Hi, our group needs its own electric fixed-wing research drone to measure wind, turbulence, temperature and humidity in the lower atmosphere, mostly over snow. It carries about 1 kg of our instruments, among them a logger board (85 x 56 mm, holes at 58 x 49) and an inertial unit (46 x 45 mm, 24 high). The readings are the whole point, so they have to come from air that the aircraft hasn't stirred up. The instruments should come off together, so that we can calibrate them in the lab while the flight gear stays where it is.

We want a span of about 4 m, under 9 kg ready to fly so that one person can carry it, and no packed piece longer than 2.2 m, because of the van. We cruise at about 20 m/s and need an hour in the air at -15 °C. It should take 6 g in a gust. There is no runway: it leaves on our bungee, which pulls up to 500 N, and comes down on snow or rough grass. Our chargers are for 22.2 V packs, and we've planned for 750 W of drive power. Anyone must be able to make the motor safe from outside, and it has to stay steerable if the main supply fails.

We'll build about five a year ourselves. Think middle price: no money for big tooling, and a broken piece that we can make again quickly is worth more to us than the last gram. Our workshop and its usual suppliers cover machining, casting, sheet metal, woodwork, moulding and forming of plastics, composites, printing, textiles and electronics.

## Design

## What loads it

- **Gust:** 9 kg x 9.81 x 6 = 530 N of lift. Spread evenly, each half carries 265 N at 0.87 m, so the root sees 230 N m.
- **Launch:** 500 N on about 7 kg gives 71 m/s². The two flight packs (1.86 kg) then push aft with 133 N.
- **Landing:** I assume 10 g on the belly.
- **Cold:** -15 °C is 35 K below the workshop. Plastic and metal shrink differently, which would shift the trim and load the probe.

## Clean air first, then the rest of the layout

| Choice | Taken | Rejected | Why |
|---|---|---|---|
| Propeller | At the tail, 2.1 m behind the probe's tip | At the nose | Its wake would wash over a nose probe |
| Blades | Folding | Fixed | The radius is 212 mm and the shaft only 98 mm above the skid; fixed blades would reach 114 mm below it |
| Wing split | 1.64 m centre, two 1.19 m outer panels | Two halves | A middle joint carries 230 N m; at 820 mm it is 68 N m |
| Tail | V, raised 35° | Level, with a fin | A level tail sits only 98 mm above the skid; the V lifts its tips another 247 mm out of the snow |
| Landing gear | Rubber-faced belly skid | Wheels | Wheels sink into snow |
| Shells | Formed polycarbonate | Hand-laid laminate | Laminate is lighter and stiffer, but a spare takes lay-up and cure; a formed one needs one tool and a trim |

The flight packs lie forward in the pod to balance the motor. Two loose blocks let them shift 20 mm for trim.

## A wing of soft skin

The wing is 22 mm thick at the root. Two 7075 caps, 20 x 2 mm there, lie 18.6 mm apart between centres: 230 N m / (0.0186 m x 40 mm²) = 310 MPa, against a yield of about 500. Airframes must bear 1.5 times their limit load before they break, which is 465 MPa here. Caps of 1.5 mm would save some 75 g but reach 600 MPa, beyond the 570 or so of 7075. They run across the middle of the wing unbroken. At the joints a 12 x 14 mm angled joiner with lightening slots has a section modulus of 343 mm³, so 68 N m gives 198 MPa.

The 0.5 mm skin mainly gives shape. With stringers about 20 mm apart it buckles at a strain of 3.6 x (0.5/20)² = 0.23%. Level flight at 9 kg strains the root 0.07%, but 6 g strains it 0.43%, so the skin ripples there and the caps carry on alone.

The skins are also weak in torsion. A carbon tube wound at 45°, 16 x 14 mm, runs ahead of each centre spar and adds 28 GPa x 2,660 mm⁴ = 74 N m². Tapered tubes do the same in the outer panels.

## Moving surfaces and drive

Hinge moments use the surface area and half its mean chord, in air of 1.37 kg/m³.

| Axis | Needed | Available, rated / peak |
|---|---|---|
| Flap, 70° down at 15 m/s | 154 Pa x 1.2 x 0.052 m² x 34 mm = 0.33 N m | 0.45 / 0.9 |
| Aileron at 20 m/s | 274 Pa x 0.8 x 0.046 m² x 21 mm = 0.21 N m | 0.35 / 0.7 |
| Ruddervator at 20 m/s | 274 Pa x 0.8 x 0.017 m² x 23 mm = 0.09 N m | 0.3 / 0.55 |

Full flap is for the approach; at 20 m/s it would need more than the rated torque. Flaps and ailerons hang on a cloth strip that also seals the gap.

The tail servos sit in the pod and work long pushrods. Per kelvin, 270 mm of plastic pod and 624 mm of boom grow 32 µm. So do a 130 mm acetal link and a 765 mm aluminium rod, so the trim hardly shifts.

750 W at 6,400 rpm is 1.1 N m, the drive's peak; it holds 0.8 N m, or 540 W, steadily. A 5.2:1 planetary gear lets a 36 mm motor fit the 50 mm boom, and two ball bearings carry its 6 mm shaft. Four M2.5 screws at 25 mm radius hold the motor mount, with 11 N each from torque. At peak the motor draws 34 A before losses, or 40 A at 85% efficiency, and the controller is rated at 60 A. It brakes the motor, and the airstream folds the blades.

## Launch and landing path

Each tow hook takes 250 N about 6 mm off the skin: 1.5 N m on an M5 thread core of 6.4 mm³ is 235 MPa. Soft 420 steel yields at about 345, so I harden and temper it to over 1,000. The hook opens aft, so the bridle drops off. The packs bear on a spruce stop with 700 mm² of bond, at 0.19 MPa. Four wood screws pass this and the avionics' pull on to the rails, at about 40 N each. On landing, a plywood keel and belly frames pass the blow to two spruce rails. A small fin keeps the propeller's hub off the ground.

## One hood for all instruments

Logger, inertial unit, probe and battery share one aluminium plate in a removable hood. Two webs stiffen its narrow neck. A bush in the nose holds the probe's collar with 0.04 mm of play and lets it slide as the hood shrinks. The fast thermometer stands in the open air above the snout.

## Materials and processes at five a year

| Pieces | Material | Process | What it asks of the shape |
|---|---|---|---|
| Body, wing and tail shells | PC | Vacuum-formed, routed | Halves that release; seams taped inside |
| Ribs, webs, stringers, frames | Plywood | Laser | Flat, half-lapped |
| Spar caps, nut plate | 7075-T6 | Laser; centre caps bent | Constant thickness |
| Wing joiners | 7075-T6 | Milled | Slots that go right through |
| End ribs, centre rib, nose cap, servo tray, scoop | PA12 | Powder-printed | Ways out for the powder |
| Boom, pushrods | 6061-T6 | Sawn tube, drilled | Straight |
| Collet; driver, yoke | 7075-T6; 6061-T6 | Turned, milled | Reach from two ends |
| Tow hooks, torque rods | Stainless 420 | Cut or bent soft, then hardened and tempered | Round rod |
| Rails, pack stops | Spruce | Sawn | One 10 mm strip |
| Battery and avionics trays, horns | Phenolic laminate | Laser | Flat |
| Hinge strips | Fabric | Laser | Flat |
| Probe head and shaft | Brass | Turned; sawn | Solderable |

Motor, blades, servos, packs, autopilot, radios, carbon tubes and fasteners are bought.

## Power and wiring

Two 6.8 Ah packs in parallel feed a power module. A loop key, pulled from outside, cuts them off. A separate 6.6 V pack feeds the servos, autopilot and receiver through a diode if the main supply fails. Each servo has its own fuse.

Three motor wires run down the boom, held off the pushrods by loops in the rod guides. The wing loom leaves the left flank and has a ten-pin plug; four-pin plugs bridge the wing joints. Two silicone hoses link the pitot tube to its sensor.

## Assembly and service

1. Bond frames, rails, tray and boom into one inner frame, lay it in the right pod half and close the left.
2. Fit avionics and tail servos through the openings under hood and wing, and the pushrods from the boom's rear end; then the tail and the motor.
3. Strap in the packs and screw on the hood.
4. Bolt on the centre panel, push on the outer panels and tape the joints and the ten-pin plug. The loop key goes in last.

Four screws release the hood. Four more, a plug and two aerial leads release the instrument plate inside it.

## Check against the brief

The price of the tools, your answer on the motor, the buckling sum for the acetal links and the tail tip's thin sliver hold up the release. The model below has the motor that holds 540 W, not a larger one.

| Target | Verdict |
|---|---|
| Wind, turbulence, temperature, humidity | A sensor for each: five-hole probe with inertial unit, fine-wire thermometer, humidity sensor flush with the nose; all to be calibrated, the last also tested for its response |
| Undisturbed air | Propeller 2.1 m behind the probe; the flow at the nose is to be tested |
| 1 kg of instruments, off together | Off together: met. Logger board (85 x 56 mm, holes 58 x 49) and inertial unit (46 x 45 x 24 mm) fit the plate as drawn: met. At launch 1 kg pulls with 71 N, 18 N on each of the plate's four screws; to be tested |
| Span about 4 m | Met, 4.00 m |
| Under 9 kg | 7.1 to 7.9 kg by estimate; to be weighed |
| Packed pieces to 2.2 m | Met: fuselage 2.0 m with hood off and blades folded |
| One hour at -15 °C, 20 m/s | To be tested. 302 Wh x 0.8 in the cold / 208 W = 70 minutes, assuming 7.1 kg, a glide ratio of 12, 60% drive efficiency and 15 W for the electronics; at 7.9 kg it is 63 minutes |
| 6 g | Caps (310 of 500 MPa) and joiners hold by sum, and at 1.5 times the load the caps bear 465 of 570 MPa; bonds and whole wing to be tested |
| 500 N launch | Hooks hold by sum (235 of 1,000 MPa); pod and tray screws to be tested |
| Snow or grass landing | To be tested |
| 22.2 V, 750 W | 22.2 V: met by the flight packs; the 11.1 V sensor pack and 6.6 V iron phosphate backup need a charger with those settings, still to be chosen. 750 W: missed, at peak only, 540 W steadily; cooling to be tested. Cruise takes 208 W: is a short peak enough for your climbs, or do you want a larger motor and boom? For those, the motor's mount, the boom's fittings and the balance must be worked out anew |
| Motor made safe from outside | Met: the loop key stands about 13 mm out of the right flank, and pulling it cuts the motor's only supply |
| Steerable without main supply | Provided for; to be tested |
| Five a year, middle price | Missed so far: no injection moulds, but forming tools up to 1.2 m long; not costed. I have them cut from MDF in the workshop; board and hours for the whole set must be added up before the first is cut |

Weak spots that stay open: the plastic shells cost mass and torsional stiffness, and I estimate flutter at about 50 m/s, still to be tested. The true speed may be a quarter lower, so until that test I set the autopilot to keep every dive under 30 m/s: 50 x 0.75 / 1.2 = 31, where 1.2 is the usual margin. Wet snow in a wing joint or in the ten-pin plug outside the pod could stop an aileron. The joint tape therefore runs round the nose and back to the hinge above and the hinge strip below, and a band of tape covers the line where the ten-pin plug parts. The joints stay open at the hinge itself and the plug at its wire ends, so neither is watertight; both are to be tested in wet snow, and if it gets in, sealed plugs must replace these. The acetal links can be bent by hand, so their buckling under the servo's peak push of 55 N must be worked out. The tail tip has a thin sliver that must be thickened before printing, and yoke and motor mount need their edges broken by hand.

design.py (build123d, millimetres) builds the pieces and their assembly, and ends with product, the parts list, where each made piece names the folder of its shop programs. Its other words: bodies: what moves as one, the first standing still; joins: how the copies of a body hold; joints: a tree, each at 0 in the pose drawn; stops: copies that meet at the end of a range; loops: pins that close a linkage; couples: gears, screws, belts and cables; cables: drawn only; order: each copy with the way it comes from, and how far; show: about six seconds of the product at work; carries: the load of its use; yearly: how many are made in a year; spec: the ratings, loads, sizes and flows of such a product; drives: what moves each axis; tools: tool points with their payload; balances: it walks, flies, swims or balances; unit: two parts of one bought reducer or screw. Part 1 of 5:

FILE: design.py
"""A 4 m research aeroplane with a sensor hood, a V-tail and a folding pusher propeller.

X runs aft from the nose, Y to the right wing, Z up. A side is -1 (left) or 1 (right), a face -1 (bottom) or 1 (top).
"""

import math
from bisect import bisect
from collections import namedtuple
from functools import cache

from build123d import *


LEFT, RIGHT = SIDES = (-1, 1)
BOTTOM, TOP = FACES = (-1, 1)
X, Y, Z = Vector(1, 0, 0), Vector(0, 1, 0), Vector(0, 0, 1)
BOND = 0.1  # epoxy line
RIM = 0.09  # the trimmed edge of a formed shell stands back by this
PLY = 3
SEAM_TAPE, TAPE_BED = (24, 0.25), 0.05  # wet-laid glass tape inside the seams, and its resin
INSERT_HOLE = 4  # for M3 heat-set inserts, whose knurl is 4.6 across
FLIGHT_HEIGHT = 409
AIR = Pos(0, 0, FLIGHT_HEIGHT)

SHELL = 1.1
DRAFT = math.tan(math.radians(1.5))
AXIS_Z = 151
# station, half width, keel, widest line, back, fullness below, fullness above
BODY_ROWS = [
    (22, 22, 153, 181, 211, 3, 3), (170, 23, 151, 179, 210, 3, 3), (200, 24, 148, 172, 209.5, 2.6, 2.8),
    (220, 27, 139, 160, 209, 2.3, 2.5), (236, 32, 122, 148, 209, 2.1, 2.3), (256, 38, 109, 140, 208.5, 2, 2.1),
    (280, 44, 99, 137, 208, 2, 2), (350, 57, 78, 134, 207, 2, 2), (400, 63, 67, 133, 207, 2, 2),
    (460, 69, 58, 133, 208, 2, 2), (520, 72, 55, 133, 210, 2, 2), (620, 72, 55, 133, 212, 2, 2),
    (730, 72, 55, 134, 213, 2, 2), (820, 71, 55, 134, 214, 2, 2), (890, 68, 58, 136, 215, 2, 2),
    (965, 60, 69, 139, 213, 2, 2), (1000, 55, 76, 141, 208, 2, 2), (1050, 47, 86, 142, 196, 2, 2),
    (1100, 40, 96, 143, 185, 2, 2), (1170, 35, 109, 146, 182, 2, 2), (1260, 30, 118, 149, 180, 2, 2),
    (1380, 26.6, 124.4, AXIS_Z, 177.6, 2, 2), (1420, 26.6, 124.4, AXIS_Z, 177.6, 2, 2)]
# the hump that carries the wing: station, half width, top
HUMP_ROWS = [(620, 20, 195), (660, 30, 212), (690, 42, 226), (730, 49, 232), (820, 52, 232), (890, 53, 232),
             (930, 53, 230), (965, 49, 224), (1000, 41, 206), (1050, 28, 180)]
STATIONS = sorted({row[0] for row in BODY_ROWS + HUMP_ROWS})
SNOUT_X, CONE_END = STATIONS[0], STATIONS[-1]
SEAM_Z, SEAM_X, SEAM_ANGLE, SEAM_R, SEAM_GAP = 137, 523, 60, 8, 0.3
HOOD_SCREWS = [(269, 146), (538, 154)]  # station, height
HOOK_AT, HOOK_D, HOOK_IN, HOOK_OUT, HOOK_LEG, HOOK_R = (639, 96), 5, 15.5, 14, 30, 7.5
HOOK_HOLE, HOOK_WASHER, BACKING = 5.3, 1, 6
LOOM_AT, SWITCH_AT, AERIAL_AT, WHIP_AT = (838, 142), (954, 113), (1109, 147), (345, 97)
VENT_AT, VENT = (1262, 169), (22, 5)
BREATHERS, BREATHER_D = ((257, 115), (714, 182), (727, 182)), 3.5  # on the left flank
# On the right flank
SCOOP_AT, SCOOP_WAY, SCOOP, SCOOP_WALL, SCOOP_REACH, SCOOP_HOLE = (585, 132), Vector(0.87, -0.5, -0.3), (16, 26), 1.2, (-21, 26), (52, 33)
KEY_AT, KEY, KEY_HOLE = (596, 97), (16, 8, 50), (20, 12)
BACKUP_SWITCH_AT, CHARGE_AT, BOOM_PIN_AT = (790, 118), (812, 118), (1400, AXIS_Z)
SKID_X, SKID = (420, 800), (8, 1.6)
BULKHEAD_X = (400, 730, 897, 1167)  # front faces
BELLY_FRAME_X, KEEL_END, KEEL_TOP, KEEL_LAP, BELLY_WAY = (481, 595, 805), 860, 78, 67, (12, 72)
# seam tapes: face, station from and to
POD_TAPES, HOOD_TAPES = ((BOTTOM, 245, 1340), (TOP, 572, 755), (TOP, 880, 1340)), ((BOTTOM, 31, 212), (TOP, 31, 555))
RAIL, RAIL_Y, DECK_Z, TRAY = 10, 22, 90, 2
FLOOR_Z = DECK_Z + TRAY
TRAY_HALF, BATTERY_TRAY_X, AVIONICS_TRAY_X = 44.5, (403.3, 552.5), (553.5, 852)
TRAY_SCREW_X, TRAY_HOLE, PILOT = (559, 832), (2.8, 5.1), 1.5
PACK_STOP_X, PACK_STOP_L = (558.6, 568.7, 578.8), 70  # two trim blocks and the fixed stop
SERVO_DECK_Z, SERVO_FLOOR_Z, SERVO_TRAY_HALF, TAPPING_PILOT = 122, 125, 36, 1.7
SHELF_X, SHELF_Z = (618, 694), (184, 186.5)
NUT_PLATE, NUT_PLATE_Z, NUT_TONGUE, NUT_RAIL = 6, 222, 10, 6
WING_BOLT_X, WING_BOLT_Y, WING_BOLT_Z = (748, 885), 15, 255
HATCH_X, HATCH_HALF, HATCH_Z, HATCH_R = (759, 875), 26, 236, 12.5  # the opening under the wing
SEAT_X, SEAT_HALF = (704, 962), 28
SEAT_WALL, SEAT_PILLAR = 2, 12
BOOM_D, BOOM_WALL, BOOM_END = 50, 1, 1997
BOOM_BORE = BOOM_D - 2 * BOOM_WALL
GUIDE_X, GUIDE_L, GUIDE_WALL, GUIDE_PLAY, BOOM_SCREW_ANGLE = (1168, 1480), 20, 1.2, 0.8, 62
FIN_X, FIN_DEPTH, FIN_SCREW_X, FIN_SCREW_ANGLE = (1841, 1923), 38, 1914, 36
MAST_FOOT, MAST_LEAN, MAST_D, MAST_L = (580, 0, 213), 41, 5, 130
MAST_TAPE, HOSE_D, HOSE_AFT = (53, 72), 2, 3.4  # the tape's ends along the mast; the hoses behind its axis
PITOT_X, PITOT_Z, PITOT_D, PITOT_HOLE = (429, 524), 317, 4, (608, 6)
RING_AT, RING_D, RING_WIRE = (-197, 0, -393.5), 28, 3

SKIN, TRAY_WALL, SOLE = 0.5, 0.45, 0.5
WING_Z, CENTRE_SPAN, CENTRE_DIHEDRAL, OUTER_DIHEDRAL = 250, 820, 1, 8
KINK = OUTER_DIHEDRAL - CENTRE_DIHEDRAL
HINGE_X, HINGE_Z, HINGE_TILT, HINGE_GAP, STRIP = 907, -2.2, 2.5, 0.5, (14, 0.2)
# plan: span, leading edge, trailing edge
Panel = namedtuple("Panel", "plan depth breaks rear wall")
CENTRE = Panel(((0, 716, 985), (820, 722, 967)), ((0, 790, 15.5, 6.5), (820, 790, 15.5, 6.5)),
               (0.3, 817.5), HINGE_X - HINGE_GAP, SKIN)
OUTER = Panel(((0, 722, 967), (500, 746, 953), (850, 776, 938), (1000, 799, 930), (1090, 822, 924), (1160, 853, 917),
               (1184, 877, 914), (1192, 899, 910)), ((0, 790, 15.5, 6.5), (1090, 845, 6.7, 4.3)),
              (2.5, 500, 850, 1000, 1090), HINGE_X - HINGE_GAP, SKIN)
SPAR_X, REAR_SPAR = 792, 2
CENTRE_CAP, OUTER_CAP, OUTER_SPAR_END = (20, 14, 2), (14, 5, 0.8), 1000  # root width, end width, thickness
CENTRE_WEB, OUTER_WEB, CAP_BEND_R = 6, 3, 8
CENTRE_RIBS, OUTER_RIBS = (150, 290, 440, 590), (220, 390, 540, 720, 900)
SPAR_FORK, RIB_BEAM, RIB_NOSE = (16, 45, 14), (24, 4, 6), 14  # forks: span from, to, width; beam: width, flange, web
# Torsion tubes ahead of the spar: station, span, height and diameter at each end
CENTRE_TUBE, OUTER_TUBE = ((772.5, 8, 4.4, 16), (772.5, 819, 4.4, 16)), ((769.5, 1.5, 4.3, 16), (827.5, 908, 1.7, 8))
TUBE_WALL, TUBE_BOSS = 1, 14
# Full-depth stringers, about 20 apart, keep the skins from buckling: station and span of each end
Stringer = namedtuple("Stringer", "panel start end")
CENTRE_STRINGERS = [Stringer(CENTRE, (x, start), (x, end)) for x, start, end in (
    (743, 31, 805), (761.5, 31, 805), (820, 31, 745), (834, 31, 331), (834, 391, 805), (856, 31, 331), (856, 391, 805), (881, 31, 805))]
OUTER_STRINGERS = [Stringer(OUTER, *line) for line in (
    ((741, 16), (789, 735)), ((759.5, 16), (827, 1000)), ((818, 16), (833, 431)), ((847, 16), (852, 431)), ((874, 16), (874, 431)),
    ((848, 491), (867, 1085)), ((875, 491), (885, 1085)))]
STRINGER, STRINGER_CHORD, LAP_PLAY = 1.5, 4, 0.3
DUCT_X, DUCT, SERVO_LEAD_X = 809, (13, 8), 840  # ways for the leads
JOINER, JOINER_REACH, JOINER_Z, JOINER_PLAY, BOX_L = (12, 14), 99.7, 4.5, 0.3, 100
RIB_PLUG, WING_PIN_X, JOINT_PLUG_X, JOINT_PLUG, JOINT_Z = 4, 880, 825, (14, 9, 6), 4
TAPE_W = 19
LOOM_HOLE = (810, 57)  # station, span
POD_GROMMET, LOOM_GROMMET, WING_GROMMET, HOOD_GROMMET = (8, 4.6, SHELL), (12, 9, SHELL), (12, 9, SKIN), (4, 2.4, SHELL)  # hole, bore, wall
# panel, span from and to, lean of the front wall, middle of the servo bay, servo arm and its angle, horn's eye, travel
Surface = namedtuple("Surface", "panel start end lean bay arm arm_angle eye travel")
FLAP = Surface(CENTRE, 60, 816, 10, 361, 11, -47, (-6, 14.5), (-5, 70))
AILERON = Surface(OUTER, 4, 1088, 30, 461, 8, 8, (-1, 13), (-25, 15))
BAY_U, BAY = -56, (52, 54)  # ahead of the hinge
SERVO_U, SERVO_W, SERVO_S, LINK_S = -64, 6.3, 12, 18  # shaft and linkage in the bay
SERVO_PLUG, SERVO_PLUG_AT = (8, 28, 3.5), (-3, -57, 2)  # from the shaft
SERVO_LUGS, LUG = ((-10.5, -15), (26.5, -15), (8, -33.5)), 1.5
HORN, HORN_EYE, HORN_FOOT, CLEVIS_L, LINK_ROD, LINK_SLOT = 1.5, 1.6, (8, 24), 22, 35, (-78, 8)
HORN_BLOCK = (30, 26)  # chord, span

# Tail
TAIL_DIHEDRAL, TAIL_HINGE_X, RUDDER_ROOT, RUDDER_CUT, RUDDER_TRAVEL = 35, 1791, 29, 56, 20
TAIL = Panel(((25, 1719, 1850), (230, 1724, 1841), (320, 1732, 1829), (392, 1750, 1811), (418, 1765, 1800),
              (427, 1775, 1794), (430, 1782, 1790)), ((25, 1754, 5, 5), (392, 1766, 2.8, 2.8)),
             (28, 230, 320, 392), TAIL_HINGE_X - 2.5, TRAY_WALL)
TAIL_ROD_X, TAIL_ROD, TAIL_PIN_X, TAIL_SCREW_X, TAIL_SCREW_ANGLE = 1752, (6, 5, 100), 1778, 1765, 23
TAIL_SPAR, TAIL_SOCKET, TAIL_MOUNT_X, TORQUE_ROD, TORQUE_FLAT = 1.5, 10, (1737, 1804), (3, 3, 76), 1.0
LEVER, LEVER_HUB, LEVER_EYE, LEVER_T, BALL_H, SOCKET_L, PUSHROD_D = 15, 5, 3, 5, 5, 18, 4
LEVER_IN, LEVER_PLAY, LEVER_LEAD_IN, LEVER_WINDOW, TORQUE_CHAMFER, TAIL_MOUNT_SCREW_X = 6, 0.25, 4, 18, 0.5, 1741
PUSHROD_BORE, STUD_DEPTH, ROD_LINK = 2, 11, (8, 130)  # the link: diameter, length
TAIL_SERVO_X, TAIL_ARM, TAIL_SERVO_TABS = 860, 10, (-20.5, 9.5)
PHASE_Z, PHASE_DROP = (12.3, 16.3, 20.3), 6.5  # motor wires above the boom's axis

# Drive, along the shaft from the rear face of the motor mount
MOUNT_X, MOUNT_SPIGOT, MOUNT_BORE, MOUNT_WALL, MOUNT_R = 2012, 18, 42, 3, 7
MOUNT_PLAY, MOUNT_SCREW_X, MOUNT_SCREW_ANGLE = 0.25, 1989, 45
GEAR_D, GEAR_L, GEAR_PCD, GEAR_PILOT, GEAR_RATIO, MOTOR_D, MOTOR_L, SHAFT_D = 32, 27, 25, 13, 5.2, 36, 62, 6
VENT_PCD, VENT_D, VENT_COUNT, HEAT_SINK = 37, 4.5, 18, (46, 50, 20)  # heat sink: diameter, length, fins
COLLET_Z, COLLET_D, COLLET_HEAD, COLLET_BORE_Z, COLLET_SLIT = (3, 35), 8, 11, 21, (0.8, 17)
DRIVER_D, DRIVER_Z, DRIVER_THROAT, COLLET_DRAW = 18, 4, 8.6, 1.5
YOKE, YOKE_Z, BLADE_PIN_Y, BLADE_PIN_Z, BLADE_PIN_HOLE, BLADE_ROOT, BLADE_FOLD = (16, 54), (12, 23), 22, 18, 3.02, 8, 44
BLADE_ROWS = [(9, 8, 7.6, 0), (22, 16, 5.5, 28), (38, 26, 4, 33), (80, 27, 3.2, 22), (130, 23, 2.3, 15), (170, 15, 1.5, 12), (190, 4, 0.8, 11)]  # distance from the pin, chord, thickness, twist

# Sensor hood
PROBE_X, PROBE_Z, PROBE_D, PROBE_BORE, PROBE_HEAD, PROBE_PCD, CAPILLARY = -88, 198, 6, 5, (5, 3), 3, 1
SLEEVE_X, SLEEVE_D, COLLAR, SLEEVE_FLOOR, SLEEVE_FLAT_L = (-2, 47), 8, (12, 16), 7, 6
PROBE_BUSH, PROBE_BUSH_X = (14, 12.02, 10), 4
STATIC_R, STATIC_X, STATIC_D = 2.2, -50, 0.8
HUMIDITY_Z, HUMIDITY_D, HUMIDITY_X = 177, 12, (3, 56)
CLAMP_X, CLAMP, CLAMP_SCREW_Y, CLAMP_THREAD = 32, (12, 25, 41), 9.5, 6.5
CARRIER_Z, CARRIER_T = 161, 3
CARRIER_TOP = CARRIER_Z + CARRIER_T
CARRIER_PLAN = [(31, 15.1), (224, 15.1), (240, 22), (275, 30), (328, 45), (346, 45), (362, 33), (484, 33), (500, 45), (516, 45)]
CARRIER_WINDOWS = ((111, 58, 19), (178, 64, 19), (244, 18, 18), (405, 80, 38))
CARRIER_WEB_X, CARRIER_WEB_Y, CARRIER_WEB, CARRIER_TAB, CARRIER_SLOT = (32, 261), 15.2, (1.5, 24), (247, 257), 2.2
HOOD_PLUG_AT, REDUCER_Z, PORT_Y = (268, 0, 151), (186, 196), 1.6
HOOD_FRAME_X, HOOD_FRAME_Y = (338, 508), 41
SPACER = 3
SENSOR_BOARD_X, SENSOR_BOARD, SENSOR_BOARD_HOLES = 148, (156, 30, 1.6), (148, 22)
TRANSDUCER_X = [-42 + 14 * k for k in range(6)]
SENSOR_BOARD_PLUGS = {"thermometer": (-64, -6), "humidity": (-62, 6), "infrared": (60, 8), "logger": (64, -2)}
LOGGER_X, LOGGER_HOLES = 381, (58, 49)  # Raspberry Pi hole pattern
INS_X, INS_HOLES = 285, (34, 39)
SENSOR_PACK_X, SENSOR_PACK, SENSOR_STRAP_X = 340, (105, 34, 24), 320
INFRARED_AT, INFRARED_D, INFRARED_Z = (203, 7), 9, (145, 158)
THERMOMETER, THERMOMETER_AT, THERMOMETER_WINDOW, THERMOMETER_SCREW = (77, 12, 1), (13.5, 225), (43, 6, -13), 20
THERMOMETER_POST, THERMOMETER_LEAD = 3.8, (104, -5)
WIRE_RUNS, WIRE_STEP, WIRE_RAIL = 16, 2.4, 4.4
PLATINUM = [(THERMOMETER_WINDOW[2] + WIRE_STEP * (k - WIRE_RUNS / 2), WIRE_RAIL * (-1) ** k) for k in range(WIRE_RUNS + 1)]
RADOME_X, RADOME_D, RADOME_Z, RADOME_HOLE = 335, 36, 212, (328, 6)
HOOD_WHIP_AT = (374, 171)

# Flight battery and avionics: middle of the underside, length, width, height
PACK, PACK_X, PACK_Y, PACK_Z, STRAP_X, STRAP = (150, 44, 64), 478.1, 22.2, FLOOR_Z + 1, (452, 512), (20, 1.2)
Unit = namedtuple("Unit", "at size")
POWER_MODULE = Unit((KEY_AT[0], 0, FLOOR_Z), (24, 68, 10))
CONTROLLER = Unit((652, 28, FLOOR_Z), (70, 30, 14))
AUTOPILOT = Unit((659, -12, FLOOR_Z + 3), (94, 44, 17))
REGULATOR = Unit((760, -29, FLOOR_Z), (35, 24, 10))
BACKUP_PACK = Unit((772, 5, FLOOR_Z), (54, 26, 13))
STANDBY_REGULATOR = Unit((838, -34, FLOOR_Z), (20, 13, 7))
RECEIVER = Unit((828, 6, FLOOR_Z), (38, 22, 11))
TELEMETRY = Unit((803, -29, FLOOR_Z), (44, 24, 12))
REGULATOR_FUSE = Unit((722, -36, FLOOR_Z), (28, 14, 12))
CONTROLLER_PLUG = Unit((710, 32, FLOOR_Z), (35, 20, 9))
MOTOR_PLUG_X = 1882
AIRSPEED = Unit((633, 3, SHELF_Z[1]), (20, 18, 12))
SATELLITE = Unit((668, 0, SHELF_Z[1]), (44, 44, 11))
ALTIMETER = Unit((881.9, -7, 68), (30, 18, 19))
SENSOR_RADIO = Unit((480, -20, CARRIER_TOP), (33, 25, 9))
SENSOR_SUPPLY = Unit((480, 20, CARRIER_TOP), (33, 22, 11))
SENSOR_FUSE = Unit((484, 0.8, CARRIER_TOP), REGULATOR_FUSE.size)
SERVO_BOARD_X, SERVO_BOARD, SERVO_BOARD_HOLES = 794, (64, 48, 1.6), (56, 40)
SERVO_BOARD_PLUGS = {"regulator": (-16, -18), "backup": (-16, 18), "switch": (3, 19), "standby": (19, 19), "signals": (-28, 0),
                     "left wing": (10, -19), "right wing": (10, -7), "left": (28, -6), "right": (28, 6)}


# ---------------------------------------------------------------- features and curves

def block(x, y, z, mode=Mode.ADD):
    """A box between two values on each axis."""
    with Locations((min(x), min(y), min(z))):
        Box(*(max(v) - min(v) for v in (x, y, z)), align=Align.MIN, mode=mode)


def cut(x, y, z):
    block(x, y, z, Mode.SUBTRACT)


def boss(start, way, d, length, mode=Mode.ADD):
    with Locations(Plane(start, z_dir=way)):
        Cylinder(d / 2, length, align=(Align.CENTER, Align.CENTER, Align.MIN), mode=mode)


def bore(start, way, d, length):
    boss(start, way, d, length, Mode.SUBTRACT)


def about(middle, width):
    return middle - width / 2, middle + width / 2


def corners(middle, pitch):
    """The four holes of a rectangular pattern."""
    return [(x, y) for x in about(middle, pitch[0]) for y in about(0, pitch[1])]


def across(x):
    """The plane of a cross-section at station x, with Y and Z as its axes."""
    return Plane((x, 0, 0), x_dir=Y, z_dir=X)


def turned(profile):
    """The face to revolve about Z, from (radius, height) corners."""
    return Face(Wire.make_polygon([(r, 0, z) for r, z in profile]))


def hand(side):
    """Makes the right-hand piece under construction into the left-hand one."""
    if side == LEFT:
        mirror(about=Plane.XZ, mode=Mode.REPLACE)


@cache
def curve(rows):
    """A function that runs smoothly through the rows, by their first column, and never overshoots them."""
    keys = [row[0] for row in rows]
    rates = [[(v - u) / (b[0] - a[0]) for u, v in zip(a[1:], b[1:])] for a, b in zip(rows, rows[1:])]
    slopes = [rates[0], *([2 * p * q / (p + q) if p * q > 0 else 0 for p, q in zip(a, b)] for a, b in zip(rates, rates[1:])), rates[-1]]

    def at(key):
        k = min(max(bisect(keys, key) - 1, 0), len(keys) - 2)
        h = keys[k + 1] - keys[k]
        t = (key - keys[k]) / h
        return [(1 + 2 * t) * (1 - t) ** 2 * a + t * (1 - t) ** 2 * h * p + t * t * (3 - 2 * t) * b + t * t * (t - 1) * h * q
                for a, b, p, q in zip(rows[k][1:], rows[k + 1][1:], slopes[k], slopes[k + 1])]
    return at


def steps(a, b, count):
    return [a + (b - a) * k / count for k in range(count + 1)]


def spline(points):
    return Edge.make_spline(points, parameters=list(range(len(points))))


def lofted(sides, breaks, flat_rims=True):
    """The solid between two curves that run side by side; sides(station) gives the points of both."""
    def edges(station):
        a, b = sides(station)
        rims = [Edge.make_line(a[k], b[k]) for k in (0, -1) if math.dist(a[k], b[k]) > 1e-6]
        return [spline(a), spline(b), *rims]

    faces = [Face(Wire.combine(edges(station))[0]) for station in (breaks[0], breaks[-1])]
    for a, b in zip(breaks, breaks[1:]):
        sections = [edges(station) for station in steps(a, b, 4)]
        rails = [[Wire(s[k]) for s in sections] for k in (0, 1)] if flat_rims else [[Wire.combine(s)[0] for s in sections]]
        faces += [face for rail in rails for face in Shell.make_loft(rail).faces()]
    faces = Shell(faces).faces()
    all_edges = [e for f in faces for e in f.edges()]
    open_edges = [e for e in all_edges if sum(e.is_same(other) for other in all_edges) == 1]
    rims = [Face(wire) for wire in Wire.combine(open_edges)] if open_edges else []
    return Solid(Shell([*faces, *rims])).fix()


def lofted_band(section, breaks):
    """The solid through closed sections."""
    stretches = [Shell.make_loft([section(station) for station in steps(a, b, 4)]) for a, b in zip(breaks, breaks[1:])]
    return Solid(Shell([Face(section(breaks[0])), Face(section(breaks[-1])), *(face for shell in stretches for face in shell.faces())])).fix()


def slice_of(solid, plane):
    return (Face.make_rect(5000, 5000, plane) & solid).face()


# ---------------------------------------------------------------- the fuselage's shape

def fullness(x, y, z):
    """1 on the fuselage's skin, less inside it."""
    half, keel, mid, back, below, above = curve(tuple(BODY_ROWS))(x)
    power, height = (above, back - mid) if z > mid else (below, mid - keel)
    rise = abs(z - mid) + DRAFT * abs(y)
    pod = (abs(y / half) ** power + (rise / height) ** power) ** (1 / power)
    if z < mid or not HUMP_ROWS[0][0] < x < HUMP_ROWS[-1][0]:
        return pod
    half, top = curve(tuple(HUMP_ROWS))(x)
    hump = ((y / half) ** 4 + (rise / (top - mid)) ** 4) ** 0.25
    return min(pod, hump) - max(0.06 - abs(pod - hump), 0) ** 2 / 0.24


def outward(x, y, z):
    return Vector(*((fullness(*(Vector(x, y, z) + way * 0.5)) - fullness(*(Vector(x, y, z) - way * 0.5))) for way in (X, Y, Z))).normalized()


@cache
def contour(x, depth, side=RIGHT):
    """Half a cross-section from keel to back, at a depth under the skin."""
    half, keel, mid, back, *_ = curve(tuple(BODY_ROWS))(x)
    points = []
    for k, turn in enumerate(steps(0, math.pi, 20)):
        y, z = half * math.sin(turn) * (k % 20 > 0), -math.cos(turn) * (mid - keel if k < 10 else back - mid)
        for _ in range(3):
            size = fullness(x, y, mid + z)
            y, z = y / size, z / size
        normal = outward(x, y, mid + z)
        shift = depth / (normal.Y ** 2 + normal.Z ** 2)
        points.append((x, side * (y - normal.Y * shift), mid + z - normal.Z * shift))
    return points


def stations(start, end):
    return STATIONS[max(bisect(STATIONS, start) - 1, 0):bisect(STATIONS, end - 1e-6) + 1]


@cache
def hull(depth, start, end):
    """The solid fuselage over a stretch, at a depth under the skin."""
    return lofted(lambda x: (contour(x, depth), contour(x, depth, LEFT)), stations(start, end))


def shell(start, end):
    return lofted(lambda s: [[(x, max(y, RIM), z) for x, y, z in contour(s, depth)] for depth in (0, SHELL)], stations(start, end))


def meet(inside, way):
    """The plane tangent to the skin where a line from a point inside comes out."""
    near, far = 0, 150
    while far - near > 1e-4:
        near, far = ((near + far) / 2, far) if fullness(*(inside + way * (near + far) / 2)) < 1 else (near, (near + far) / 2)
    point = inside + way * near
    normal = outward(*point)
    return Plane(point, x_dir=X - normal * normal.X, z_dir=normal)


def flank(at, side):
    return meet(Vector(at[0], 0, at[1]), Y * side)


def crown(at, face=TOP):
    return meet(Vector(*at, curve(tuple(BODY_ROWS))(at[0])[2]), Z * face)


def seam(gap):
    """The hood's outline seen from the side; gap moves it toward the pod."""
    slant = math.radians(SEAM_ANGLE)
    low, high = SEAM_Z - gap, 230
    corner = SEAM_X + gap * math.tan(slant / 2)
    with BuildSketch(Plane.XZ) as outline:
        Polygon((0, low), (corner, low), (corner + (high - low) / math.tan(slant), high), (0, high), align=None)
        fillet(outline.vertices().sort_by_distance((corner, low, 0))[0], SEAM_R + gap)
    return outline.sketch


def pod_holes(side):
    """Place on the skin and diameter of each drilled hole."""
    holes = [(flank(HOOD_SCREWS[1], side), 3.4), (flank(HOOK_AT, side), HOOK_HOLE)]
    holes += [(Plane(crown((x, side * WING_BOLT_Y)).origin), SEAT_PILLAR + 0.5) for x in WING_BOLT_X]
    if side == RIGHT:
        return holes + [(crown(PITOT_HOLE), POD_GROMMET[0]), (flank(WHIP_AT, side), 4), (flank(BOOM_PIN_AT, side), 3 + BOND),
                        (flank(BACKUP_SWITCH_AT, side), 7), (flank(CHARGE_AT, side), 7)]
    holes += [(crown((ALTIMETER.at[0] + dx, ALTIMETER.at[1]), BOTTOM), 9) for dx in (-7, 7)]
    holes += [(flank(at, side), BREATHER_D) for at in BREATHERS]
    return holes + [(flank(LOOM_AT, side), LOOM_GROMMET[0]), (flank(SWITCH_AT, side), 7), (flank(AERIAL_AT, side), 4)]


def hood_holes(side):
    holes = [(flank(HOOD_SCREWS[0], side), 3.4)]
    if side == RIGHT:
        return holes + [(Plane(crown(INFRARED_AT, BOTTOM).origin, z_dir=-Z), INFRARED_D + 2 * BOND), (crown(RADOME_HOLE), 4)]
    return holes + [(crown(THERMOMETER_LEAD), HOOD_GROMMET[0]), (flank(HOOD_WHIP_AT, side), 4)]


def hatch():
    """The opening under the wing, seen from the side; servos, board and tray screws are reached through it."""
    with BuildSketch(Plane.XZ) as slot:
        with Locations((sum(HATCH_X) / 2, HATCH_Z)):
            SlotOverall(HATCH_X[1] - HATCH_X[0], 2 * HATCH_R)
    return slot.sketch


def scoop_outline(margin):
    """The scoop's hole seen from the side, grown by a margin."""
    with BuildSketch(Plane.XZ) as outline:
        with Locations((SCOOP_AT[0] + 2, SCOOP_AT[1] - 0.7)):
            RectangleRounded(*(size + 2 * margin for size in SCOOP_HOLE), 3 + margin, rotation=math.degrees(math.atan2(SCOOP_WAY.Z, SCOOP_WAY.X)))
    return outline.sketch


def pod_openings(side):
    """Seen from the side: the vent in the tail cone and, on the right, the holes for scoop and loop key."""
    with BuildSketch(Plane.XZ) as openings:
        with Locations(VENT_AT):
            SlotOverall(*VENT)
        if side == RIGHT:
            add(Plane.XZ.to_local_coords(scoop_outline(0)))
            with Locations(KEY_AT):
                RectangleRounded(*KEY_HOLE, 3)
    return openings.sketch


@cache
def seam_band(face, start, end, depths=(SHELL - 1, SHELL + SEAM_TAPE[1] + BOND), width=SEAM_TAPE[0] + 1):
    """A band along keel or back between two depths; as it stands, the room that a frame leaves for the tape."""
    def sides(x):
        halves = [spline(contour(x, depth)[::-face]) for depth in depths]
        rows = [[half.position_at(reach / half.length) for reach in steps(0, width / 2, 3)] for half in halves]
        return [[(x, -p.Y, p.Z) for p in row[:0:-1]] + [(x, p.Y, p.Z) for p in row] for row in rows]
    return lofted(sides, stations(start, end), flat_rims=False)


# ---------------------------------------------------------------- fuselage pieces

def make_pod_half(side):
    with BuildPart() as part:
        add(shell(220, CONE_END))
        extrude(seam(SEAM_GAP), 100, both=True, mode=Mode.SUBTRACT)
        extrude(pod_openings(side), 100, both=True, mode=Mode.SUBTRACT)
        extrude(hatch(), HATCH_HALF, both=True, mode=Mode.SUBTRACT)
        hand(side)
        for place, d in pod_holes(side):
            bore(place.origin + place.z_dir * 4, -place.z_dir, d, 9)
    return part.part


def make_hood_half(side):
    with BuildPart() as part:
        add(shell(SNOUT_X, 600))
        extrude(seam(-SEAM_GAP), 100, both=True, mode=Mode.INTERSECT)
        cut((0, SNOUT_X + RIM), (-50, 50), (100, 250))
        hand(side)
        for place, d in hood_holes(side):
            bore(place.origin + place.z_dir * 4, -place.z_dir, d, 9)
    return part.part


def make_seam_tape(face, start, end):
    """Laps the seam of two halves on the inside; it is cut away round the skin's holes."""
    with BuildPart() as part:
        add(seam_band(face, start, end, (SHELL + TAPE_BED, SHELL + TAPE_BED + SEAM_TAPE[1]), SEAM_TAPE[0]))
        block((start, end), (-20, 20), (40, 250), Mode.INTERSECT)
        for place, d in (hole for side in SIDES for hole in pod_holes(side) + hood_holes(side)):
            if start < place.origin.X < end and abs(place.origin.Y) < 20 and place.z_dir.Z * face > 0:
                bore(place.origin + place.z_dir * 4, -place.z_dir, d + 3.2, 12)
    return part.part


def frame_blank(x):
    """A plywood frame that fills the pod from station x aft, and clears the seam tapes."""
    narrow = x + PLY * (x > 750)
    way = X if narrow == x else -X
    with BuildPart() as blank:
        extrude(slice_of(hull(SHELL + BOND, x - 1, x + PLY + 1), across(narrow)), PLY, dir=way)
        for face, start, end in POD_TAPES:
            if start < x < end:
                extrude(slice_of(seam_band(face, x - 1, x + PLY + 1), across(narrow)), PLY, dir=way, mode=Mode.SUBTRACT)
    return blank.part


def keel_slots():
    """In a frame's plane: the half lap for the keel, and a way for leads on each side of it."""
    with BuildSketch() as slots:
        with Locations((0, KEEL_LAP - 10)):
            Rectangle(PLY + BOND, 20)
        with Locations(*((side * BELLY_WAY[0], BELLY_WAY[1]) for side in SIDES)):
            Circle(4.5)
    return slots.sketch


def make_bulkhead(number):
    """0 stops the batteries, 1 and 2 carry the wing, 3 holds the boom."""
    x = BULKHEAD_X[number]
    with BuildPart() as part:
        add(frame_blank(x))
        with BuildSketch(across(x)):
            if number < 3:
                with Locations(*((side * RAIL_Y, DECK_Z - RAIL / 2) for side in SIDES)):
                    Rectangle(RAIL + BOND, RAIL + BOND)
            if number == 0:
                with Locations((0, SEAM_Z + 47)):
                    Rectangle(200, 100)
                with Locations((0, 112)):
                    SlotOverall(64, 22)
            if number in (1, 2):
                with Locations(*((side * WING_BOLT_Y, NUT_PLATE_Z - NUT_PLATE / 2) for side in SIDES)):
                    Rectangle(NUT_TONGUE + 2 * BOND, NUT_PLATE + 2 * BOND)
                with Locations((0, DECK_Z + 12.5)):
                    RectangleRounded(92 if number == 1 else 84, 25.1, 1)
                with BuildLine():
                    FilletPolyline((-58, SERVO_DECK_Z), (58, SERVO_DECK_Z), (55, 160), (32, 208), (-32, 208), (-55, 160), radius=10, close=True)
                make_face()
            if number == 1:
                add(keel_slots())
            if number == 3:
                with Locations((0, AXIS_Z)):
                    Circle((BOOM_D + BOND) / 2)
                with Locations((0, 118.5)):
                    SlotOverall(24, 8)
        extrude(amount=PLY, mode=Mode.SUBTRACT)
    return part.part


def make_belly_frame(number):
    """Takes the landing from the keel to the rails and flanks."""
    x = BELLY_FRAME_X[number]
    with BuildPart() as part:
        add(frame_blank(x))
        with BuildSketch(across(x)):
            with Locations((0, DECK_Z - BOND + 100)):
                Rectangle(200, 200)
            with Locations(*((side * RAIL_Y, DECK_Z - RAIL / 2) for side in SIDES)):
                Rectangle(RAIL + BOND, RAIL + BOND)
            add(keel_slots())
        extrude(amount=PLY, mode=Mode.SUBTRACT)
    return part.part


def make_keel():
    """Stands on the seam tape over the skid, half-lapped into the frames."""
    start = BULKHEAD_X[0] + PLY + BOND
    sole = [(x, contour(x, SHELL + SEAM_TAPE[1] + 2 * BOND)[0][2]) for x in steps(start, KEEL_END, 30)]
    with BuildPart() as part:
        with BuildSketch(Plane.XZ):
            with BuildLine():
                Spline(*sole)
                Polyline(sole[-1], (KEEL_END - 30, KEEL_TOP), (start, KEEL_TOP), sole[0])
            make_face()
            with Locations(*((x + PLY / 2, KEEL_LAP - BOND + 10) for x in (*BELLY_FRAME_X, BULKHEAD_X[1]))):
                Rectangle(PLY + BOND, 20, mode=Mode.SUBTRACT)
        extrude(amount=PLY / 2, both=True)
    return part.part


def make_pack_stop():
    """Bonded on the tray, it takes the packs' weight at the launch; two more stand behind or ahead of the packs, to set the balance."""
    with BuildPart() as part:
        block(about(0, RAIL), about(0, PACK_STOP_L), (0, RAIL))
    return part.part


def make_scoop():
    """Blows ram air on the motor controller's fins; the air then leaves by the vents, and through the boom past the motor."""
    mouth = Plane(flank(SCOOP_AT, RIGHT).origin, x_dir=Z.cross(SCOOP_WAY), z_dir=SCOOP_WAY).offset(SCOOP_REACH[0])
    stretch = about(SCOOP_AT[0], 80)
    with BuildPart() as part:
        extrude(scoop_outline(4), 90, dir=Y)
        add(hull(-BOND - SCOOP_WALL, *stretch), mode=Mode.INTERSECT)
        add(hull(-BOND, *stretch), mode=Mode.SUBTRACT)
        for wall, mode in ((SCOOP_WALL, Mode.ADD), (0, Mode.SUBTRACT)):
            with BuildSketch(mouth):
                RectangleRounded(*(size + 2 * wall for size in SCOOP), 5 + wall)
            extrude(amount=SCOOP_REACH[1] - SCOOP_REACH[0], mode=mode)
    return part.part


def make_rail():
    with BuildPart() as part:
        block((BULKHEAD_X[0], BULKHEAD_X[2] + PLY), about(0, RAIL), (DECK_Z - RAIL, DECK_Z))
        for x in TRAY_SCREW_X:
            bore((x, 0, DECK_Z), -Z, PILOT, RAIL)
    return part.part


def make_tray(ends, windows):
    with BuildPart() as part:
        with BuildSketch(Plane.XY.offset(DECK_Z)):
            with Locations((sum(ends) / 2, 0)):
                RectangleRounded(ends[1] - ends[0], 2 * TRAY_HALF, 8)
            for x, length, width in windows:
                with Locations((x, 0)):
                    RectangleRounded(length, width, 4, mode=Mode.SUBTRACT)
        extrude(amount=TRAY)
    return part.part


def make_battery_tray():
    return make_tray(BATTERY_TRAY_X, [(x, 60, 26) for x in (442, 514)])


def make_avionics_tray():
    """Draws out forward through the hood's opening, with all that it carries."""
    with BuildPart() as part:
        add(make_tray(AVIONICS_TRAY_X, [(718, 18, 26)]))
        with Locations(*((x, side * RAIL_Y, FLOOR_Z) for x in TRAY_SCREW_X for side in SIDES)):
            CounterSinkHole(TRAY_HOLE[0] / 2, TRAY_HOLE[1] / 2, counter_sink_angle=90)
    return part.part


def make_servo_tray():
    """Its screws go in from above; its windows let a driver reach the avionics tray, and the altimeter come out."""
    ends = (BULKHEAD_X[1], BULKHEAD_X[2] + PLY)
    with BuildPart() as part:
        with BuildSketch(Plane.XY.offset(SERVO_DECK_Z)):
            with Locations((sum(ends) / 2, 0)):
                RectangleRounded(ends[1] - ends[0], 2 * SERVO_TRAY_HALF, 2)
            for x, length, width in ((747, 22, 56), (SERVO_BOARD_X, 44, 56), (ALTIMETER.at[0] - 12, 42, 22)):
                with Locations((x, 0)):
                    RectangleRounded(length, width, 5, mode=Mode.SUBTRACT)
            with Locations(*((TAIL_SERVO_X - 5.5, side * (BALL.Y + TAIL_ARM)) for side in SIDES)):
                Rectangle(23.6, 12.6, mode=Mode.SUBTRACT)
            with Locations(*((TRAY_SCREW_X[1], side * RAIL_Y) for side in SIDES)):
                Circle(4, mode=Mode.SUBTRACT)
        extrude(amount=SERVO_FLOOR_Z - SERVO_DECK_Z)
        for side in SIDES:
            block((ends[0] + 2, ends[1] - 2), (side * (SERVO_TRAY_HALF - 2), side * SERVO_TRAY_HALF), (SERVO_FLOOR_Z, SERVO_FLOOR_Z + 6))
        for holes, top in ((corners(SERVO_BOARD_X, SERVO_BOARD_HOLES), SERVO_FLOOR_Z + SPACER), (tail_servo_holes(), SERVO_FLOOR_Z)):
            for x, y in holes:
                boss((x, y, top), -Z, 5.6, 6)
                bore((x, y, top), -Z, TAPPING_PILOT, 6)
    return part.part


def tail_servo_holes():
    return [(TAIL_SERVO_X + dx, side * (BALL.Y + TAIL_ARM)) for side in SIDES for dx in TAIL_SERVO_TABS]


def make_receiver_shelf():
    """Under the pod's back, clear of the wing and within reach from the hood's opening."""
    with BuildPart() as part:
        block(SHELF_X, (-80, 80), (SHELF_Z[0], SHELF_Z[0] + 10))
        add(hull(SHELL + 2, 600, 700), mode=Mode.SUBTRACT)
        block(SHELF_X, (-80, 80), SHELF_Z)
        add(hull(SHELL + BOND, 600, 700), mode=Mode.INTERSECT)
    return part.part


def make_nut_plate():
    """Frames the opening under the wing; its tongues pass through both bulkheads, and it is tapped M5."""
    front, rear, half = BULKHEAD_X[1] + PLY + BOND, BULKHEAD_X[2] - BOND, HATCH_HALF + NUT_RAIL
    edge = [(front, WING_BOLT_Y + NUT_TONGUE / 2), (HATCH_X[0] - 4, half), (HATCH_X[1] + 4, half), (rear, WING_BOLT_Y + NUT_TONGUE / 2)]
    with BuildPart() as part:
        with BuildSketch(Plane.XY.offset(NUT_PLATE_Z)):
            Polygon(*((x, -y) for x, y in edge), *edge[::-1], align=None)
            with Locations(*(((front + rear) / 2, side * WING_BOLT_Y) for side in SIDES)):
                Rectangle(rear - front + 2 * (PLY + BOND), NUT_TONGUE)
            with Locations((sum(HATCH_X) / 2, 0)):
                RectangleRounded(HATCH_X[1] - HATCH_X[0], 2 * HATCH_HALF, 4, mode=Mode.SUBTRACT)
            with Locations(*WING_BOLTS):
                Circle(2.5, mode=Mode.SUBTRACT)
        extrude(amount=-NUT_PLATE)
    return part.part


def make_wing_seat():
    """The black saddle between hump and wing; its four pillars reach through the skin to the nut plate."""
    def plan(inset):
        with BuildSketch(Plane.XY.offset(215)) as outline:
            with BuildLine():
                nose, tail, half = SEAT_X[0] + inset, SEAT_X[1] - inset, SEAT_HALF - inset
                Polyline((nose + half, half), (WING_BOLT_X[1], half), (tail, half - 10), (tail, 10 - half), (WING_BOLT_X[1], -half), (nose + half, -half))
                ThreePointArc((nose + half, -half), (nose, 0), (nose + half, half))
            make_face()
        return outline.sketch

    with BuildPart() as part:
        extrude(plan(0), WING_Z - 215)
        extrude(plan(SEAT_WALL), WING_Z - 215, mode=Mode.SUBTRACT)
        for x in WING_BOLT_X:
            block(about(x, 2 * SEAT_WALL), about(0, 2 * SEAT_HALF - 2), (215, WING_Z))
            for side in SIDES:
                boss((x, side * WING_BOLT_Y, 215), Z, SEAT_PILLAR + 4, WING_Z - 215)
        add(hull(-BOND, *SEAT_X), mode=Mode.SUBTRACT)
        for side in SIDES:
            add(envelope(CENTRE, -BOND - 0.05, -5, 40).moved(centre_frame(side) * Pos(0, min(35 * side, 0), 0)), mode=Mode.SUBTRACT)
        with Locations(centre_frame(RIGHT) * Rot(-CENTRE_DIHEDRAL, 0, 0) * HINGE):
            block((-3, 90), (-40, 40), (-BOND, 20), Mode.SUBTRACT)
        for x, y in WING_BOLTS:
            boss((x, y, NUT_PLATE_Z), Z, SEAT_PILLAR, 14)
            bore((x, y, NUT_PLATE_Z), Z, 5.5, 30)
    return part.part


def make_hood_lug(side):
    """Stands up inside the pod's rim and takes the hood's front screw."""
    place = flank(HOOD_SCREWS[0], RIGHT)
    with BuildPart() as part:
        with BuildSketch(place):
            with Locations((0, 7)):
                RectangleRounded(16, 28, 4)
        extrude(amount=-8.5)
        add(hull(SHELL + BOND, 250, 290), mode=Mode.INTERSECT)
        bore(place.origin, -place.z_dir, INSERT_HOLE, 9)
        hand(side)
    return part.part


def make_tow_hook():
    """Open to the rear, so that the bridle drops off when the pull ends; M5, hardened and tempered."""
    with BuildPart() as part:
        with BuildLine(Plane.XZ):
            FilletPolyline((0, -HOOK_IN), (0, HOOK_OUT), (HOOK_LEG, HOOK_OUT), radius=HOOK_R)
        with BuildSketch(Plane.XY.offset(-HOOK_IN)):
            Circle(HOOK_D / 2)
        sweep()
        chamfer([edge for face in part.faces().filter_by(GeomType.PLANE) for edge in face.edges()], 0.4)
    return part.part


def make_hook_backing(side):
    place = flank(HOOK_AT, RIGHT)
    with BuildPart() as part:
        with BuildSketch(place):
            RectangleRounded(64, 28, 8)
        extrude(amount=-SHELL - BACKING)
        add(hull(SHELL + BOND, 600, 680), mode=Mode.INTERSECT)
        bore(place.origin, -place.z_dir, HOOK_HOLE, 10)
        hand(side)
    return part.part


def make_skid():
    keel = [crown((x, 0), BOTTOM).origin - Z * BOND - Y * SKID[0] / 2 for x in steps(*SKID_X, 19)]
    with BuildPart() as part:
        sole = [point - Z * SKID[1] for point in keel]
        extrude(Face(Wire([spline(keel), Edge.make_line(keel[-1], sole[-1]), spline(sole[::-1]), Edge.make_line(sole[0], keel[0])])), SKID[0], dir=Y)
    return part.part


def boom_holes():
    """Station, direction from the axis and diameter of each hole."""
    holes = []
    for side in SIDES:
        holes += [(x, radial(side, TAIL_DIHEDRAL), d) for x, d in ((TAIL_ROD_X, 6.2), (TAIL_PIN_X, 3.2), (TAIL_HINGE_X, 4))]
        holes += [(TAIL_SCREW_X, radial(side, TAIL_DIHEDRAL + TAIL_SCREW_ANGLE), 3.4), (FIN_SCREW_X, radial(side, FIN_SCREW_ANGLE - 90), 1.75)]
    holes += [(x, way, 2.3) for x, way in BOOM_SCREWS] + [(BOOM_PIN_AT[0], Y, 3 + BOND), (TAIL_HINGE_X, Z, LEVER_WINDOW)]
    return holes + [(MOUNT_SCREW_X, way, 2.9) for way in MOUNT_SCREW_WAYS]


def radial(side, angle):
    return Vector(0, side * math.cos(math.radians(angle)), math.sin(math.radians(angle)))


MOUNT_SCREW_WAYS = [radial(side, face * MOUNT_SCREW_ANGLE) for side in SIDES for face in FACES]
# The screws that place and clock both rod guides and the tail mount
BOOM_SCREWS = [*((x + GUIDE_L / 2, radial(RIGHT, BOOM_SCREW_ANGLE)) for x in GUIDE_X), *((TAIL_MOUNT_SCREW_X, radial(side, BOOM_SCREW_ANGLE)) for side in SIDES)]

def make_boom():
    with BuildPart() as part:
        with BuildSketch(across(BULKHEAD_X[3])):
            Circle(BOOM_D / 2)
            Circle(BOOM_BORE / 2, mode=Mode.SUBTRACT)
        extrude(amount=BOOM_END - BULKHEAD_X[3])
        for x, way, d in boom_holes():
            bore((x, 0, 0), way, d, BOOM_D)
    return part.part


def make_rod_guide():
    """An open sleeve that its screw draws against the boom's wall: funnels guide the pushrods, and a loop keeps the motor wires off them."""
    radius, way = (BOOM_BORE - GUIDE_PLAY) / 2, radial(RIGHT, BOOM_SCREW_ANGLE)
    centre, eye = way * (GUIDE_PLAY - BOND) / 2, PUSHROD_D / 2 + 1
    with BuildPart() as part:
        boss(centre, X, 2 * radius, GUIDE_L)
        chamfer(part.edges().filter_by(GeomType.CIRCLE), 0.5)
        bore(centre, X, 2 * (radius - GUIDE_WALL), GUIDE_L)
        with BuildSketch(across(0)):
            with Locations((0, BALL.Z)):
                Rectangle(BOOM_BORE, GUIDE_WALL)
            with Locations((0, BOOM_BORE / 2)):
                SlotOverall(BOOM_BORE - 14, 6 + 2 * GUIDE_WALL, rotation=90)
                SlotOverall(BOOM_BORE - 14 - 2 * GUIDE_WALL, 6, rotation=90, mode=Mode.SUBTRACT)
            with Locations(*((side * BALL.Y, BALL.Z) for side in SIDES)):
                Circle(eye + 2 + GUIDE_WALL)
            with Locations((centre.Y, centre.Z)):
                Circle(radius - 0.6, mode=Mode.INTERSECT)
        extrude(amount=6)
        for side in SIDES:
            with Locations(Plane((0, side * BALL.Y, BALL.Z), z_dir=X)):
                add(Solid.revolve(turned([(0, 0), (eye, 0), (eye, 2), (eye + 2, 6), (0, 6)]), 360, Axis.Z), mode=Mode.SUBTRACT)
        seat = centre + X * GUIDE_L / 2 + way * radius
        boss(seat - way * 0.6, -way, 5.6, 5.4)
        bore(seat, -way, TAPPING_PILOT, 6)
    return part.part


def make_window_tape():
    """Closes the window over the ruddervator levers."""
    with BuildPart() as part:
        boss((TAIL_HINGE_X - LEVER_WINDOW / 2 - 4, 0, 0), X, BOOM_D + 0.4, LEVER_WINDOW + 8)
        bore((TAIL_HINGE_X - LEVER_WINDOW, 0, 0), X, BOOM_D + 0.06, 2 * LEVER_WINDOW)
        block(about(TAIL_HINGE_X, 40), about(0, LEVER_WINDOW + 7), (0, BOOM_D), Mode.INTERSECT)
    return part.part


def make_ventral_fin():
    """A skid that keeps the propeller's hub off the ground, on a saddle under the boom."""
    (front, rear), radius = FIN_X, BOOM_D / 2
    with BuildPart() as part:
        with BuildSketch(Plane.XY) as plan:
            Polygon((front, -5), (rear, -22), (rear, 22), (front, 5), align=None)
            fillet(plan.vertices(), 3)
        extrude(amount=-2 * radius)
        boss((front, 0, 0), X, BOOM_D + 3.4, rear - front, Mode.INTERSECT)
        with BuildSketch(Plane.XZ):
            with BuildLine():
                Polyline((rear, -radius - FIN_DEPTH), (rear, -radius), (front, -radius), (front, -radius - 5))
                ThreePointArc((front, -radius - 5), (front + 35, -radius - 29), (rear, -radius - FIN_DEPTH))
            make_face()
        extrude(amount=1.6, both=True)
        bore((front, 0, 0), X, BOOM_D + BOND, rear - front)
        for side in SIDES:
            bore((FIN_SCREW_X, 0, 0), radial(side, FIN_SCREW_ANGLE - 90), 2.4, 30)
    return part.part


MAST = Plane(MAST_FOOT, x_dir=Y, z_dir=Z.rotate(Axis.Y, -MAST_LEAN))


def make_mast_foot():
    with BuildPart() as part:
        with BuildSketch(Plane((MAST_FOOT[0] + 5, 0, MAST_FOOT[2] - 6), x_dir=Y)):
            Ellipse(8, 15)
        with BuildSketch(MAST.offset(24)):
            Ellipse(3.7, 4)
        loft()
        add(hull(-BOND, 560, 610), mode=Mode.SUBTRACT)
        bore(MAST.offset(4).origin, MAST.z_dir, MAST_D + BOND, 25)
    return part.part


def make_mast_head():
    top = MAST.offset(MAST_L + 4).origin
    with BuildPart() as part:
        boss((top.X - 20, 0, PITOT_Z), X, PITOT_D + 3.4, 32)
        with BuildSketch(Plane((top.X - 4, 0, PITOT_Z), x_dir=Y)):
            Ellipse(3.5, 14)
        with BuildSketch(MAST.offset(MAST_L - 18)):
            Ellipse(3.2, 3.4)
        loft()
        boss(MAST.offset(MAST_L - 18).origin, MAST.z_dir, MAST_D + 2.4, 19)
        bore((top.X - 21, 0, PITOT_Z), X, PITOT_D + BOND, 34)
        bore(MAST.offset(MAST_L).origin, -MAST.z_dir, MAST_D + BOND, 20)
    return part.part


def make_mast_tape():
    """Binds the pitot tube's two hoses to the mast."""
    with BuildPart() as part:
        with BuildSketch(MAST.offset(MAST_TAPE[0])):
            with Locations((0, (HOSE_D / 2 - HOSE_AFT) / 2)):
                SlotCenterToCenter(HOSE_AFT - HOSE_D / 2, MAST_D + 0.5, rotation=90)
                SlotCenterToCenter(HOSE_AFT - HOSE_D / 2, MAST_D + 0.06, rotation=90, mode=Mode.SUBTRACT)
        extrude(amount=MAST_TAPE[1] - MAST_TAPE[0])
    return part.part


# ---------------------------------------------------------------- the shape of wing and tail

HINGE = Pos(HINGE_X, 0, HINGE_Z) * Rot(0, -HINGE_TILT, 0)  # U aft along the control surface's sole, W up from it
WING_BOLTS = [(x, side * WING_BOLT_Y) for x in WING_BOLT_X for side in SIDES]


def centre_frame(side):
    return Pos(0, 0, WING_Z) * Rot(side * CENTRE_DIHEDRAL, 0, 0)


def joint_frame(side):
    return centre_frame(side) * Pos(0, side * CENTRE_SPAN, 0) * Rot(side * KINK / 2, 0, 0)


def outer_frame(side):
    return joint_frame(side) * Rot(side * KINK / 2, 0, 0)


def hinge_frame(surface, side):
    return (centre_frame if surface is FLAP else outer_frame)(side) * HINGE


def end_for_end(side):
    return Rot(0, 0, 180 * (side == LEFT))


def inner_height(panel, span, face, x):
    """How far the inside of a skin stands from the chord plane."""
    nose, tail = curve(panel.plan)(span)
    crest, top, bottom = curve(panel.depth)(span)
    height = (top if face == TOP else bottom) - panel.wall
    if x < crest:
        return height * max(1 - ((crest - x) / (crest - nose - panel.wall)) ** 2, 0) ** 0.55
    if panel is TAIL:
        return height - (top - 0.1) * ((x - crest) / (tail - crest)) ** 1.8
    if face == TOP:
        edge = HINGE_Z + SOLE + (tail - HINGE_X) * math.tan(math.radians(HINGE_TILT))
        return height - (top - edge) * ((x - crest) / (tail - crest)) ** 1.8
    return height - (bottom + HINGE_Z) * (math.hypot((x - crest) / (HINGE_X - crest), 0.2) - 0.2) / (math.hypot(1, 0.2) - 0.2)


def airfoil(panel, span, face, depth, rear=None):
    """One face of the section from nose to rear edge, at a depth under the skin."""
    nose, crest = curve(panel.plan)(span)[0] + panel.wall, curve(panel.depth)(span)[0]
    out = panel.wall - depth
    front = [nose + (crest - nose) * (0.92 * (1 - math.cos(t * math.pi / 2)) + 0.08 * t) for t in steps(0, 1, 8)[1:-1]]
    points = [(nose - out, span, 0)]
    for x in front:
        slope = math.atan((inner_height(panel, span, face, x + 0.01) - inner_height(panel, span, face, x - 0.01)) / 0.02)
        points.append((x - out * math.sin(slope), span, face * (inner_height(panel, span, face, x) + out * math.cos(slope))))
    return points + [(x, span, face * (inner_height(panel, span, face, x) + out)) for x in steps(crest, rear or panel.rear, 7)]


@cache
def envelope(panel, depth, *breaks):
    """The solid panel ahead of its hinge, at a depth under the skin."""
    return lofted(lambda s: (airfoil(panel, s, TOP, depth), airfoil(panel, s, BOTTOM, depth)), breaks or panel.breaks)


def room(panel):
    return envelope(panel, panel.wall + BOND)


def skin(panel, face):
    root, *middle, end = panel.breaks
    return lofted(lambda s: [[(x, y, z or face * RIM) for x, y, z in airfoil(panel, s, face, depth)] for depth in (0, panel.wall)], (root + RIM, *middle, end - RIM))


def tip(panel, depth, breaks):
    """The last section of a panel, shrinking toward its tip."""
    root = panel.breaks[-1]
    nose, tail = curve(panel.plan)(root)
    tops, bottoms = (airfoil(panel, root, face, depth, min(tail, tail - 30 * depth)) for face in (TOP, BOTTOM))
    if not depth:
        bottoms[-1] = (tail, root, tops[-1][2] - 0.45)
        tops[-1] = (tail, root, tops[-1][2] + 0.35)

    def sides(span):
        a, b = curve(panel.plan)(span)
        size = (b - a) / (tail - nose)
        return [[(a + (x - nose) * size, span, z * size ** (0.9 if depth else 0.6)) for x, _, z in points] for points in (tops, bottoms)]
    return lofted(sides, breaks, flat_rims=False)


def cap_height(panel, span, face):
    """The face of a spar cap that lies toward the skin."""
    return curve(panel.depth)(span)[1 if face == TOP else 2] - SKIN - (0.22 if panel is CENTRE else 0.17)


def web_edge(panel, span, face):
    return face * (cap_height(panel, span, face) - (CENTRE_CAP if panel is CENTRE else OUTER_CAP)[2] - BOND / 2)


def spar_x(panel, span):
    return SPAR_X + curve(panel.depth)(span)[0] - panel.depth[0][1]


SWEEP = math.degrees(math.atan((spar_x(OUTER, 1000) - SPAR_X) / 1000))
CENTRE_SPAR_END, OUTER_SPAR_START = CENTRE.breaks[-1] - RIB_PLUG - 0.5, OUTER.breaks[0] + RIB_PLUG + 0.7


def skin_openings(panel, face, side):
    """What is routed out of a right-hand skin, seen from above."""
    surface = FLAP if panel is CENTRE else AILERON
    with BuildSketch() as openings:
        if face == BOTTOM:
            with Locations((HINGE_X + BAY_U, surface.bay)):
                RectangleRounded(*BAY, 3)
        else:
            with Locations((HINGE_X + LINK_SLOT[0], surface.bay + LINK_S)):
                RectangleRounded(6 - LINK_SLOT[0], LINK_SLOT[1], 3, align=(Align.MIN, Align.CENTER))
        if panel is CENTRE:
            with Locations(*((x, WING_BOLT_Y) for x in WING_BOLT_X)):
                Circle(5)
            if (face, side) == (BOTTOM, LEFT):
                with Locations(LOOM_HOLE):
                    Circle(WING_GROMMET[0] / 2)
    return openings.sketch


# ---------------------------------------------------------------- wing pieces

def make_wing_skin(panel, face, side):
    with BuildPart() as part:
        add(skin(panel, face))
        extrude(skin_openings(panel, face, side), 30, both=True, mode=Mode.SUBTRACT)
        hand(side)
    return part.part


def make_nose_tape(panel, side=RIGHT):
    """Cured in the bottom skin, it is the lip on which the top skin laps."""
    def section(span):
        reach = min(SEAM_TAPE[0] / 2, (curve(panel.depth)(span)[0] - curve(panel.plan)(span)[0]) / 3)
        faces = [[spline(airfoil(panel, span, face, panel.wall + TAPE_BED + depth)) for depth in (0, SEAM_TAPE[1])] for face in FACES]
        (a, b), (c, d) = ([edge.trim(0, reach / edge.length) for edge in pair] for pair in faces)
        return Wire([c, Edge.make_line(c @ 1, d @ 1), d, b, Edge.make_line(b @ 1, a @ 1), a])

    root, *middle, end = panel.breaks
    with BuildPart() as part:
        add(lofted_band(section, (root + RIB_PLUG + 0.5, *middle, end - RIB_PLUG - 0.5)))
        hand(side)
    return part.part


def torsion_tube(panel):
    return CENTRE_TUBE if panel is CENTRE else OUTER_TUBE


def tube_at(panel, span):
    """Station, height and diameter of a torsion tube."""
    root, end = torsion_tube(panel)
    x, _, z, d = (a + (b - a) * (span - root[1]) / (end[1] - root[1]) for a, b in zip(root, end))
    return x, z, d


def tube_axis(panel, side=RIGHT):
    root, end = (Vector(x, side * span, z) for x, span, z, _ in torsion_tube(panel))
    return root, end - root


def make_torsion_tube(panel):
    """Bonded in every rib, it takes the aileron's torque to the wing bolts."""
    root, end = (d / 2 for *_, d in torsion_tube(panel))
    length = tube_axis(panel)[1].length
    with BuildPart() as part:
        revolve(turned([(root, 0), (end, length), (end - TUBE_WALL, length), (root - TUBE_WALL, 0)]), Axis.Z)
    return part.part


def stringer_x(stringer, span):
    (x0, start), (x1, end) = stringer.start, stringer.end
    return x0 + (x1 - x0) * (span - start) / (end - start)


def stringer_edge(stringer, span, face):
    return face * (min(inner_height(stringer.panel, span, face, x) for x in about(stringer_x(stringer, span), STRINGER)) - BOND)


def stringer_middle(stringer, span):
    return sum(stringer_edge(stringer, span, face) for face in FACES) / 2


def stringers_of(panel):
    return CENTRE_STRINGERS if panel is CENTRE else OUTER_STRINGERS


def ribs_under(stringer):
    return [span for span in (CENTRE_RIBS if stringer.panel is CENTRE else OUTER_RIBS) if stringer.start[1] < span < stringer.end[1]]
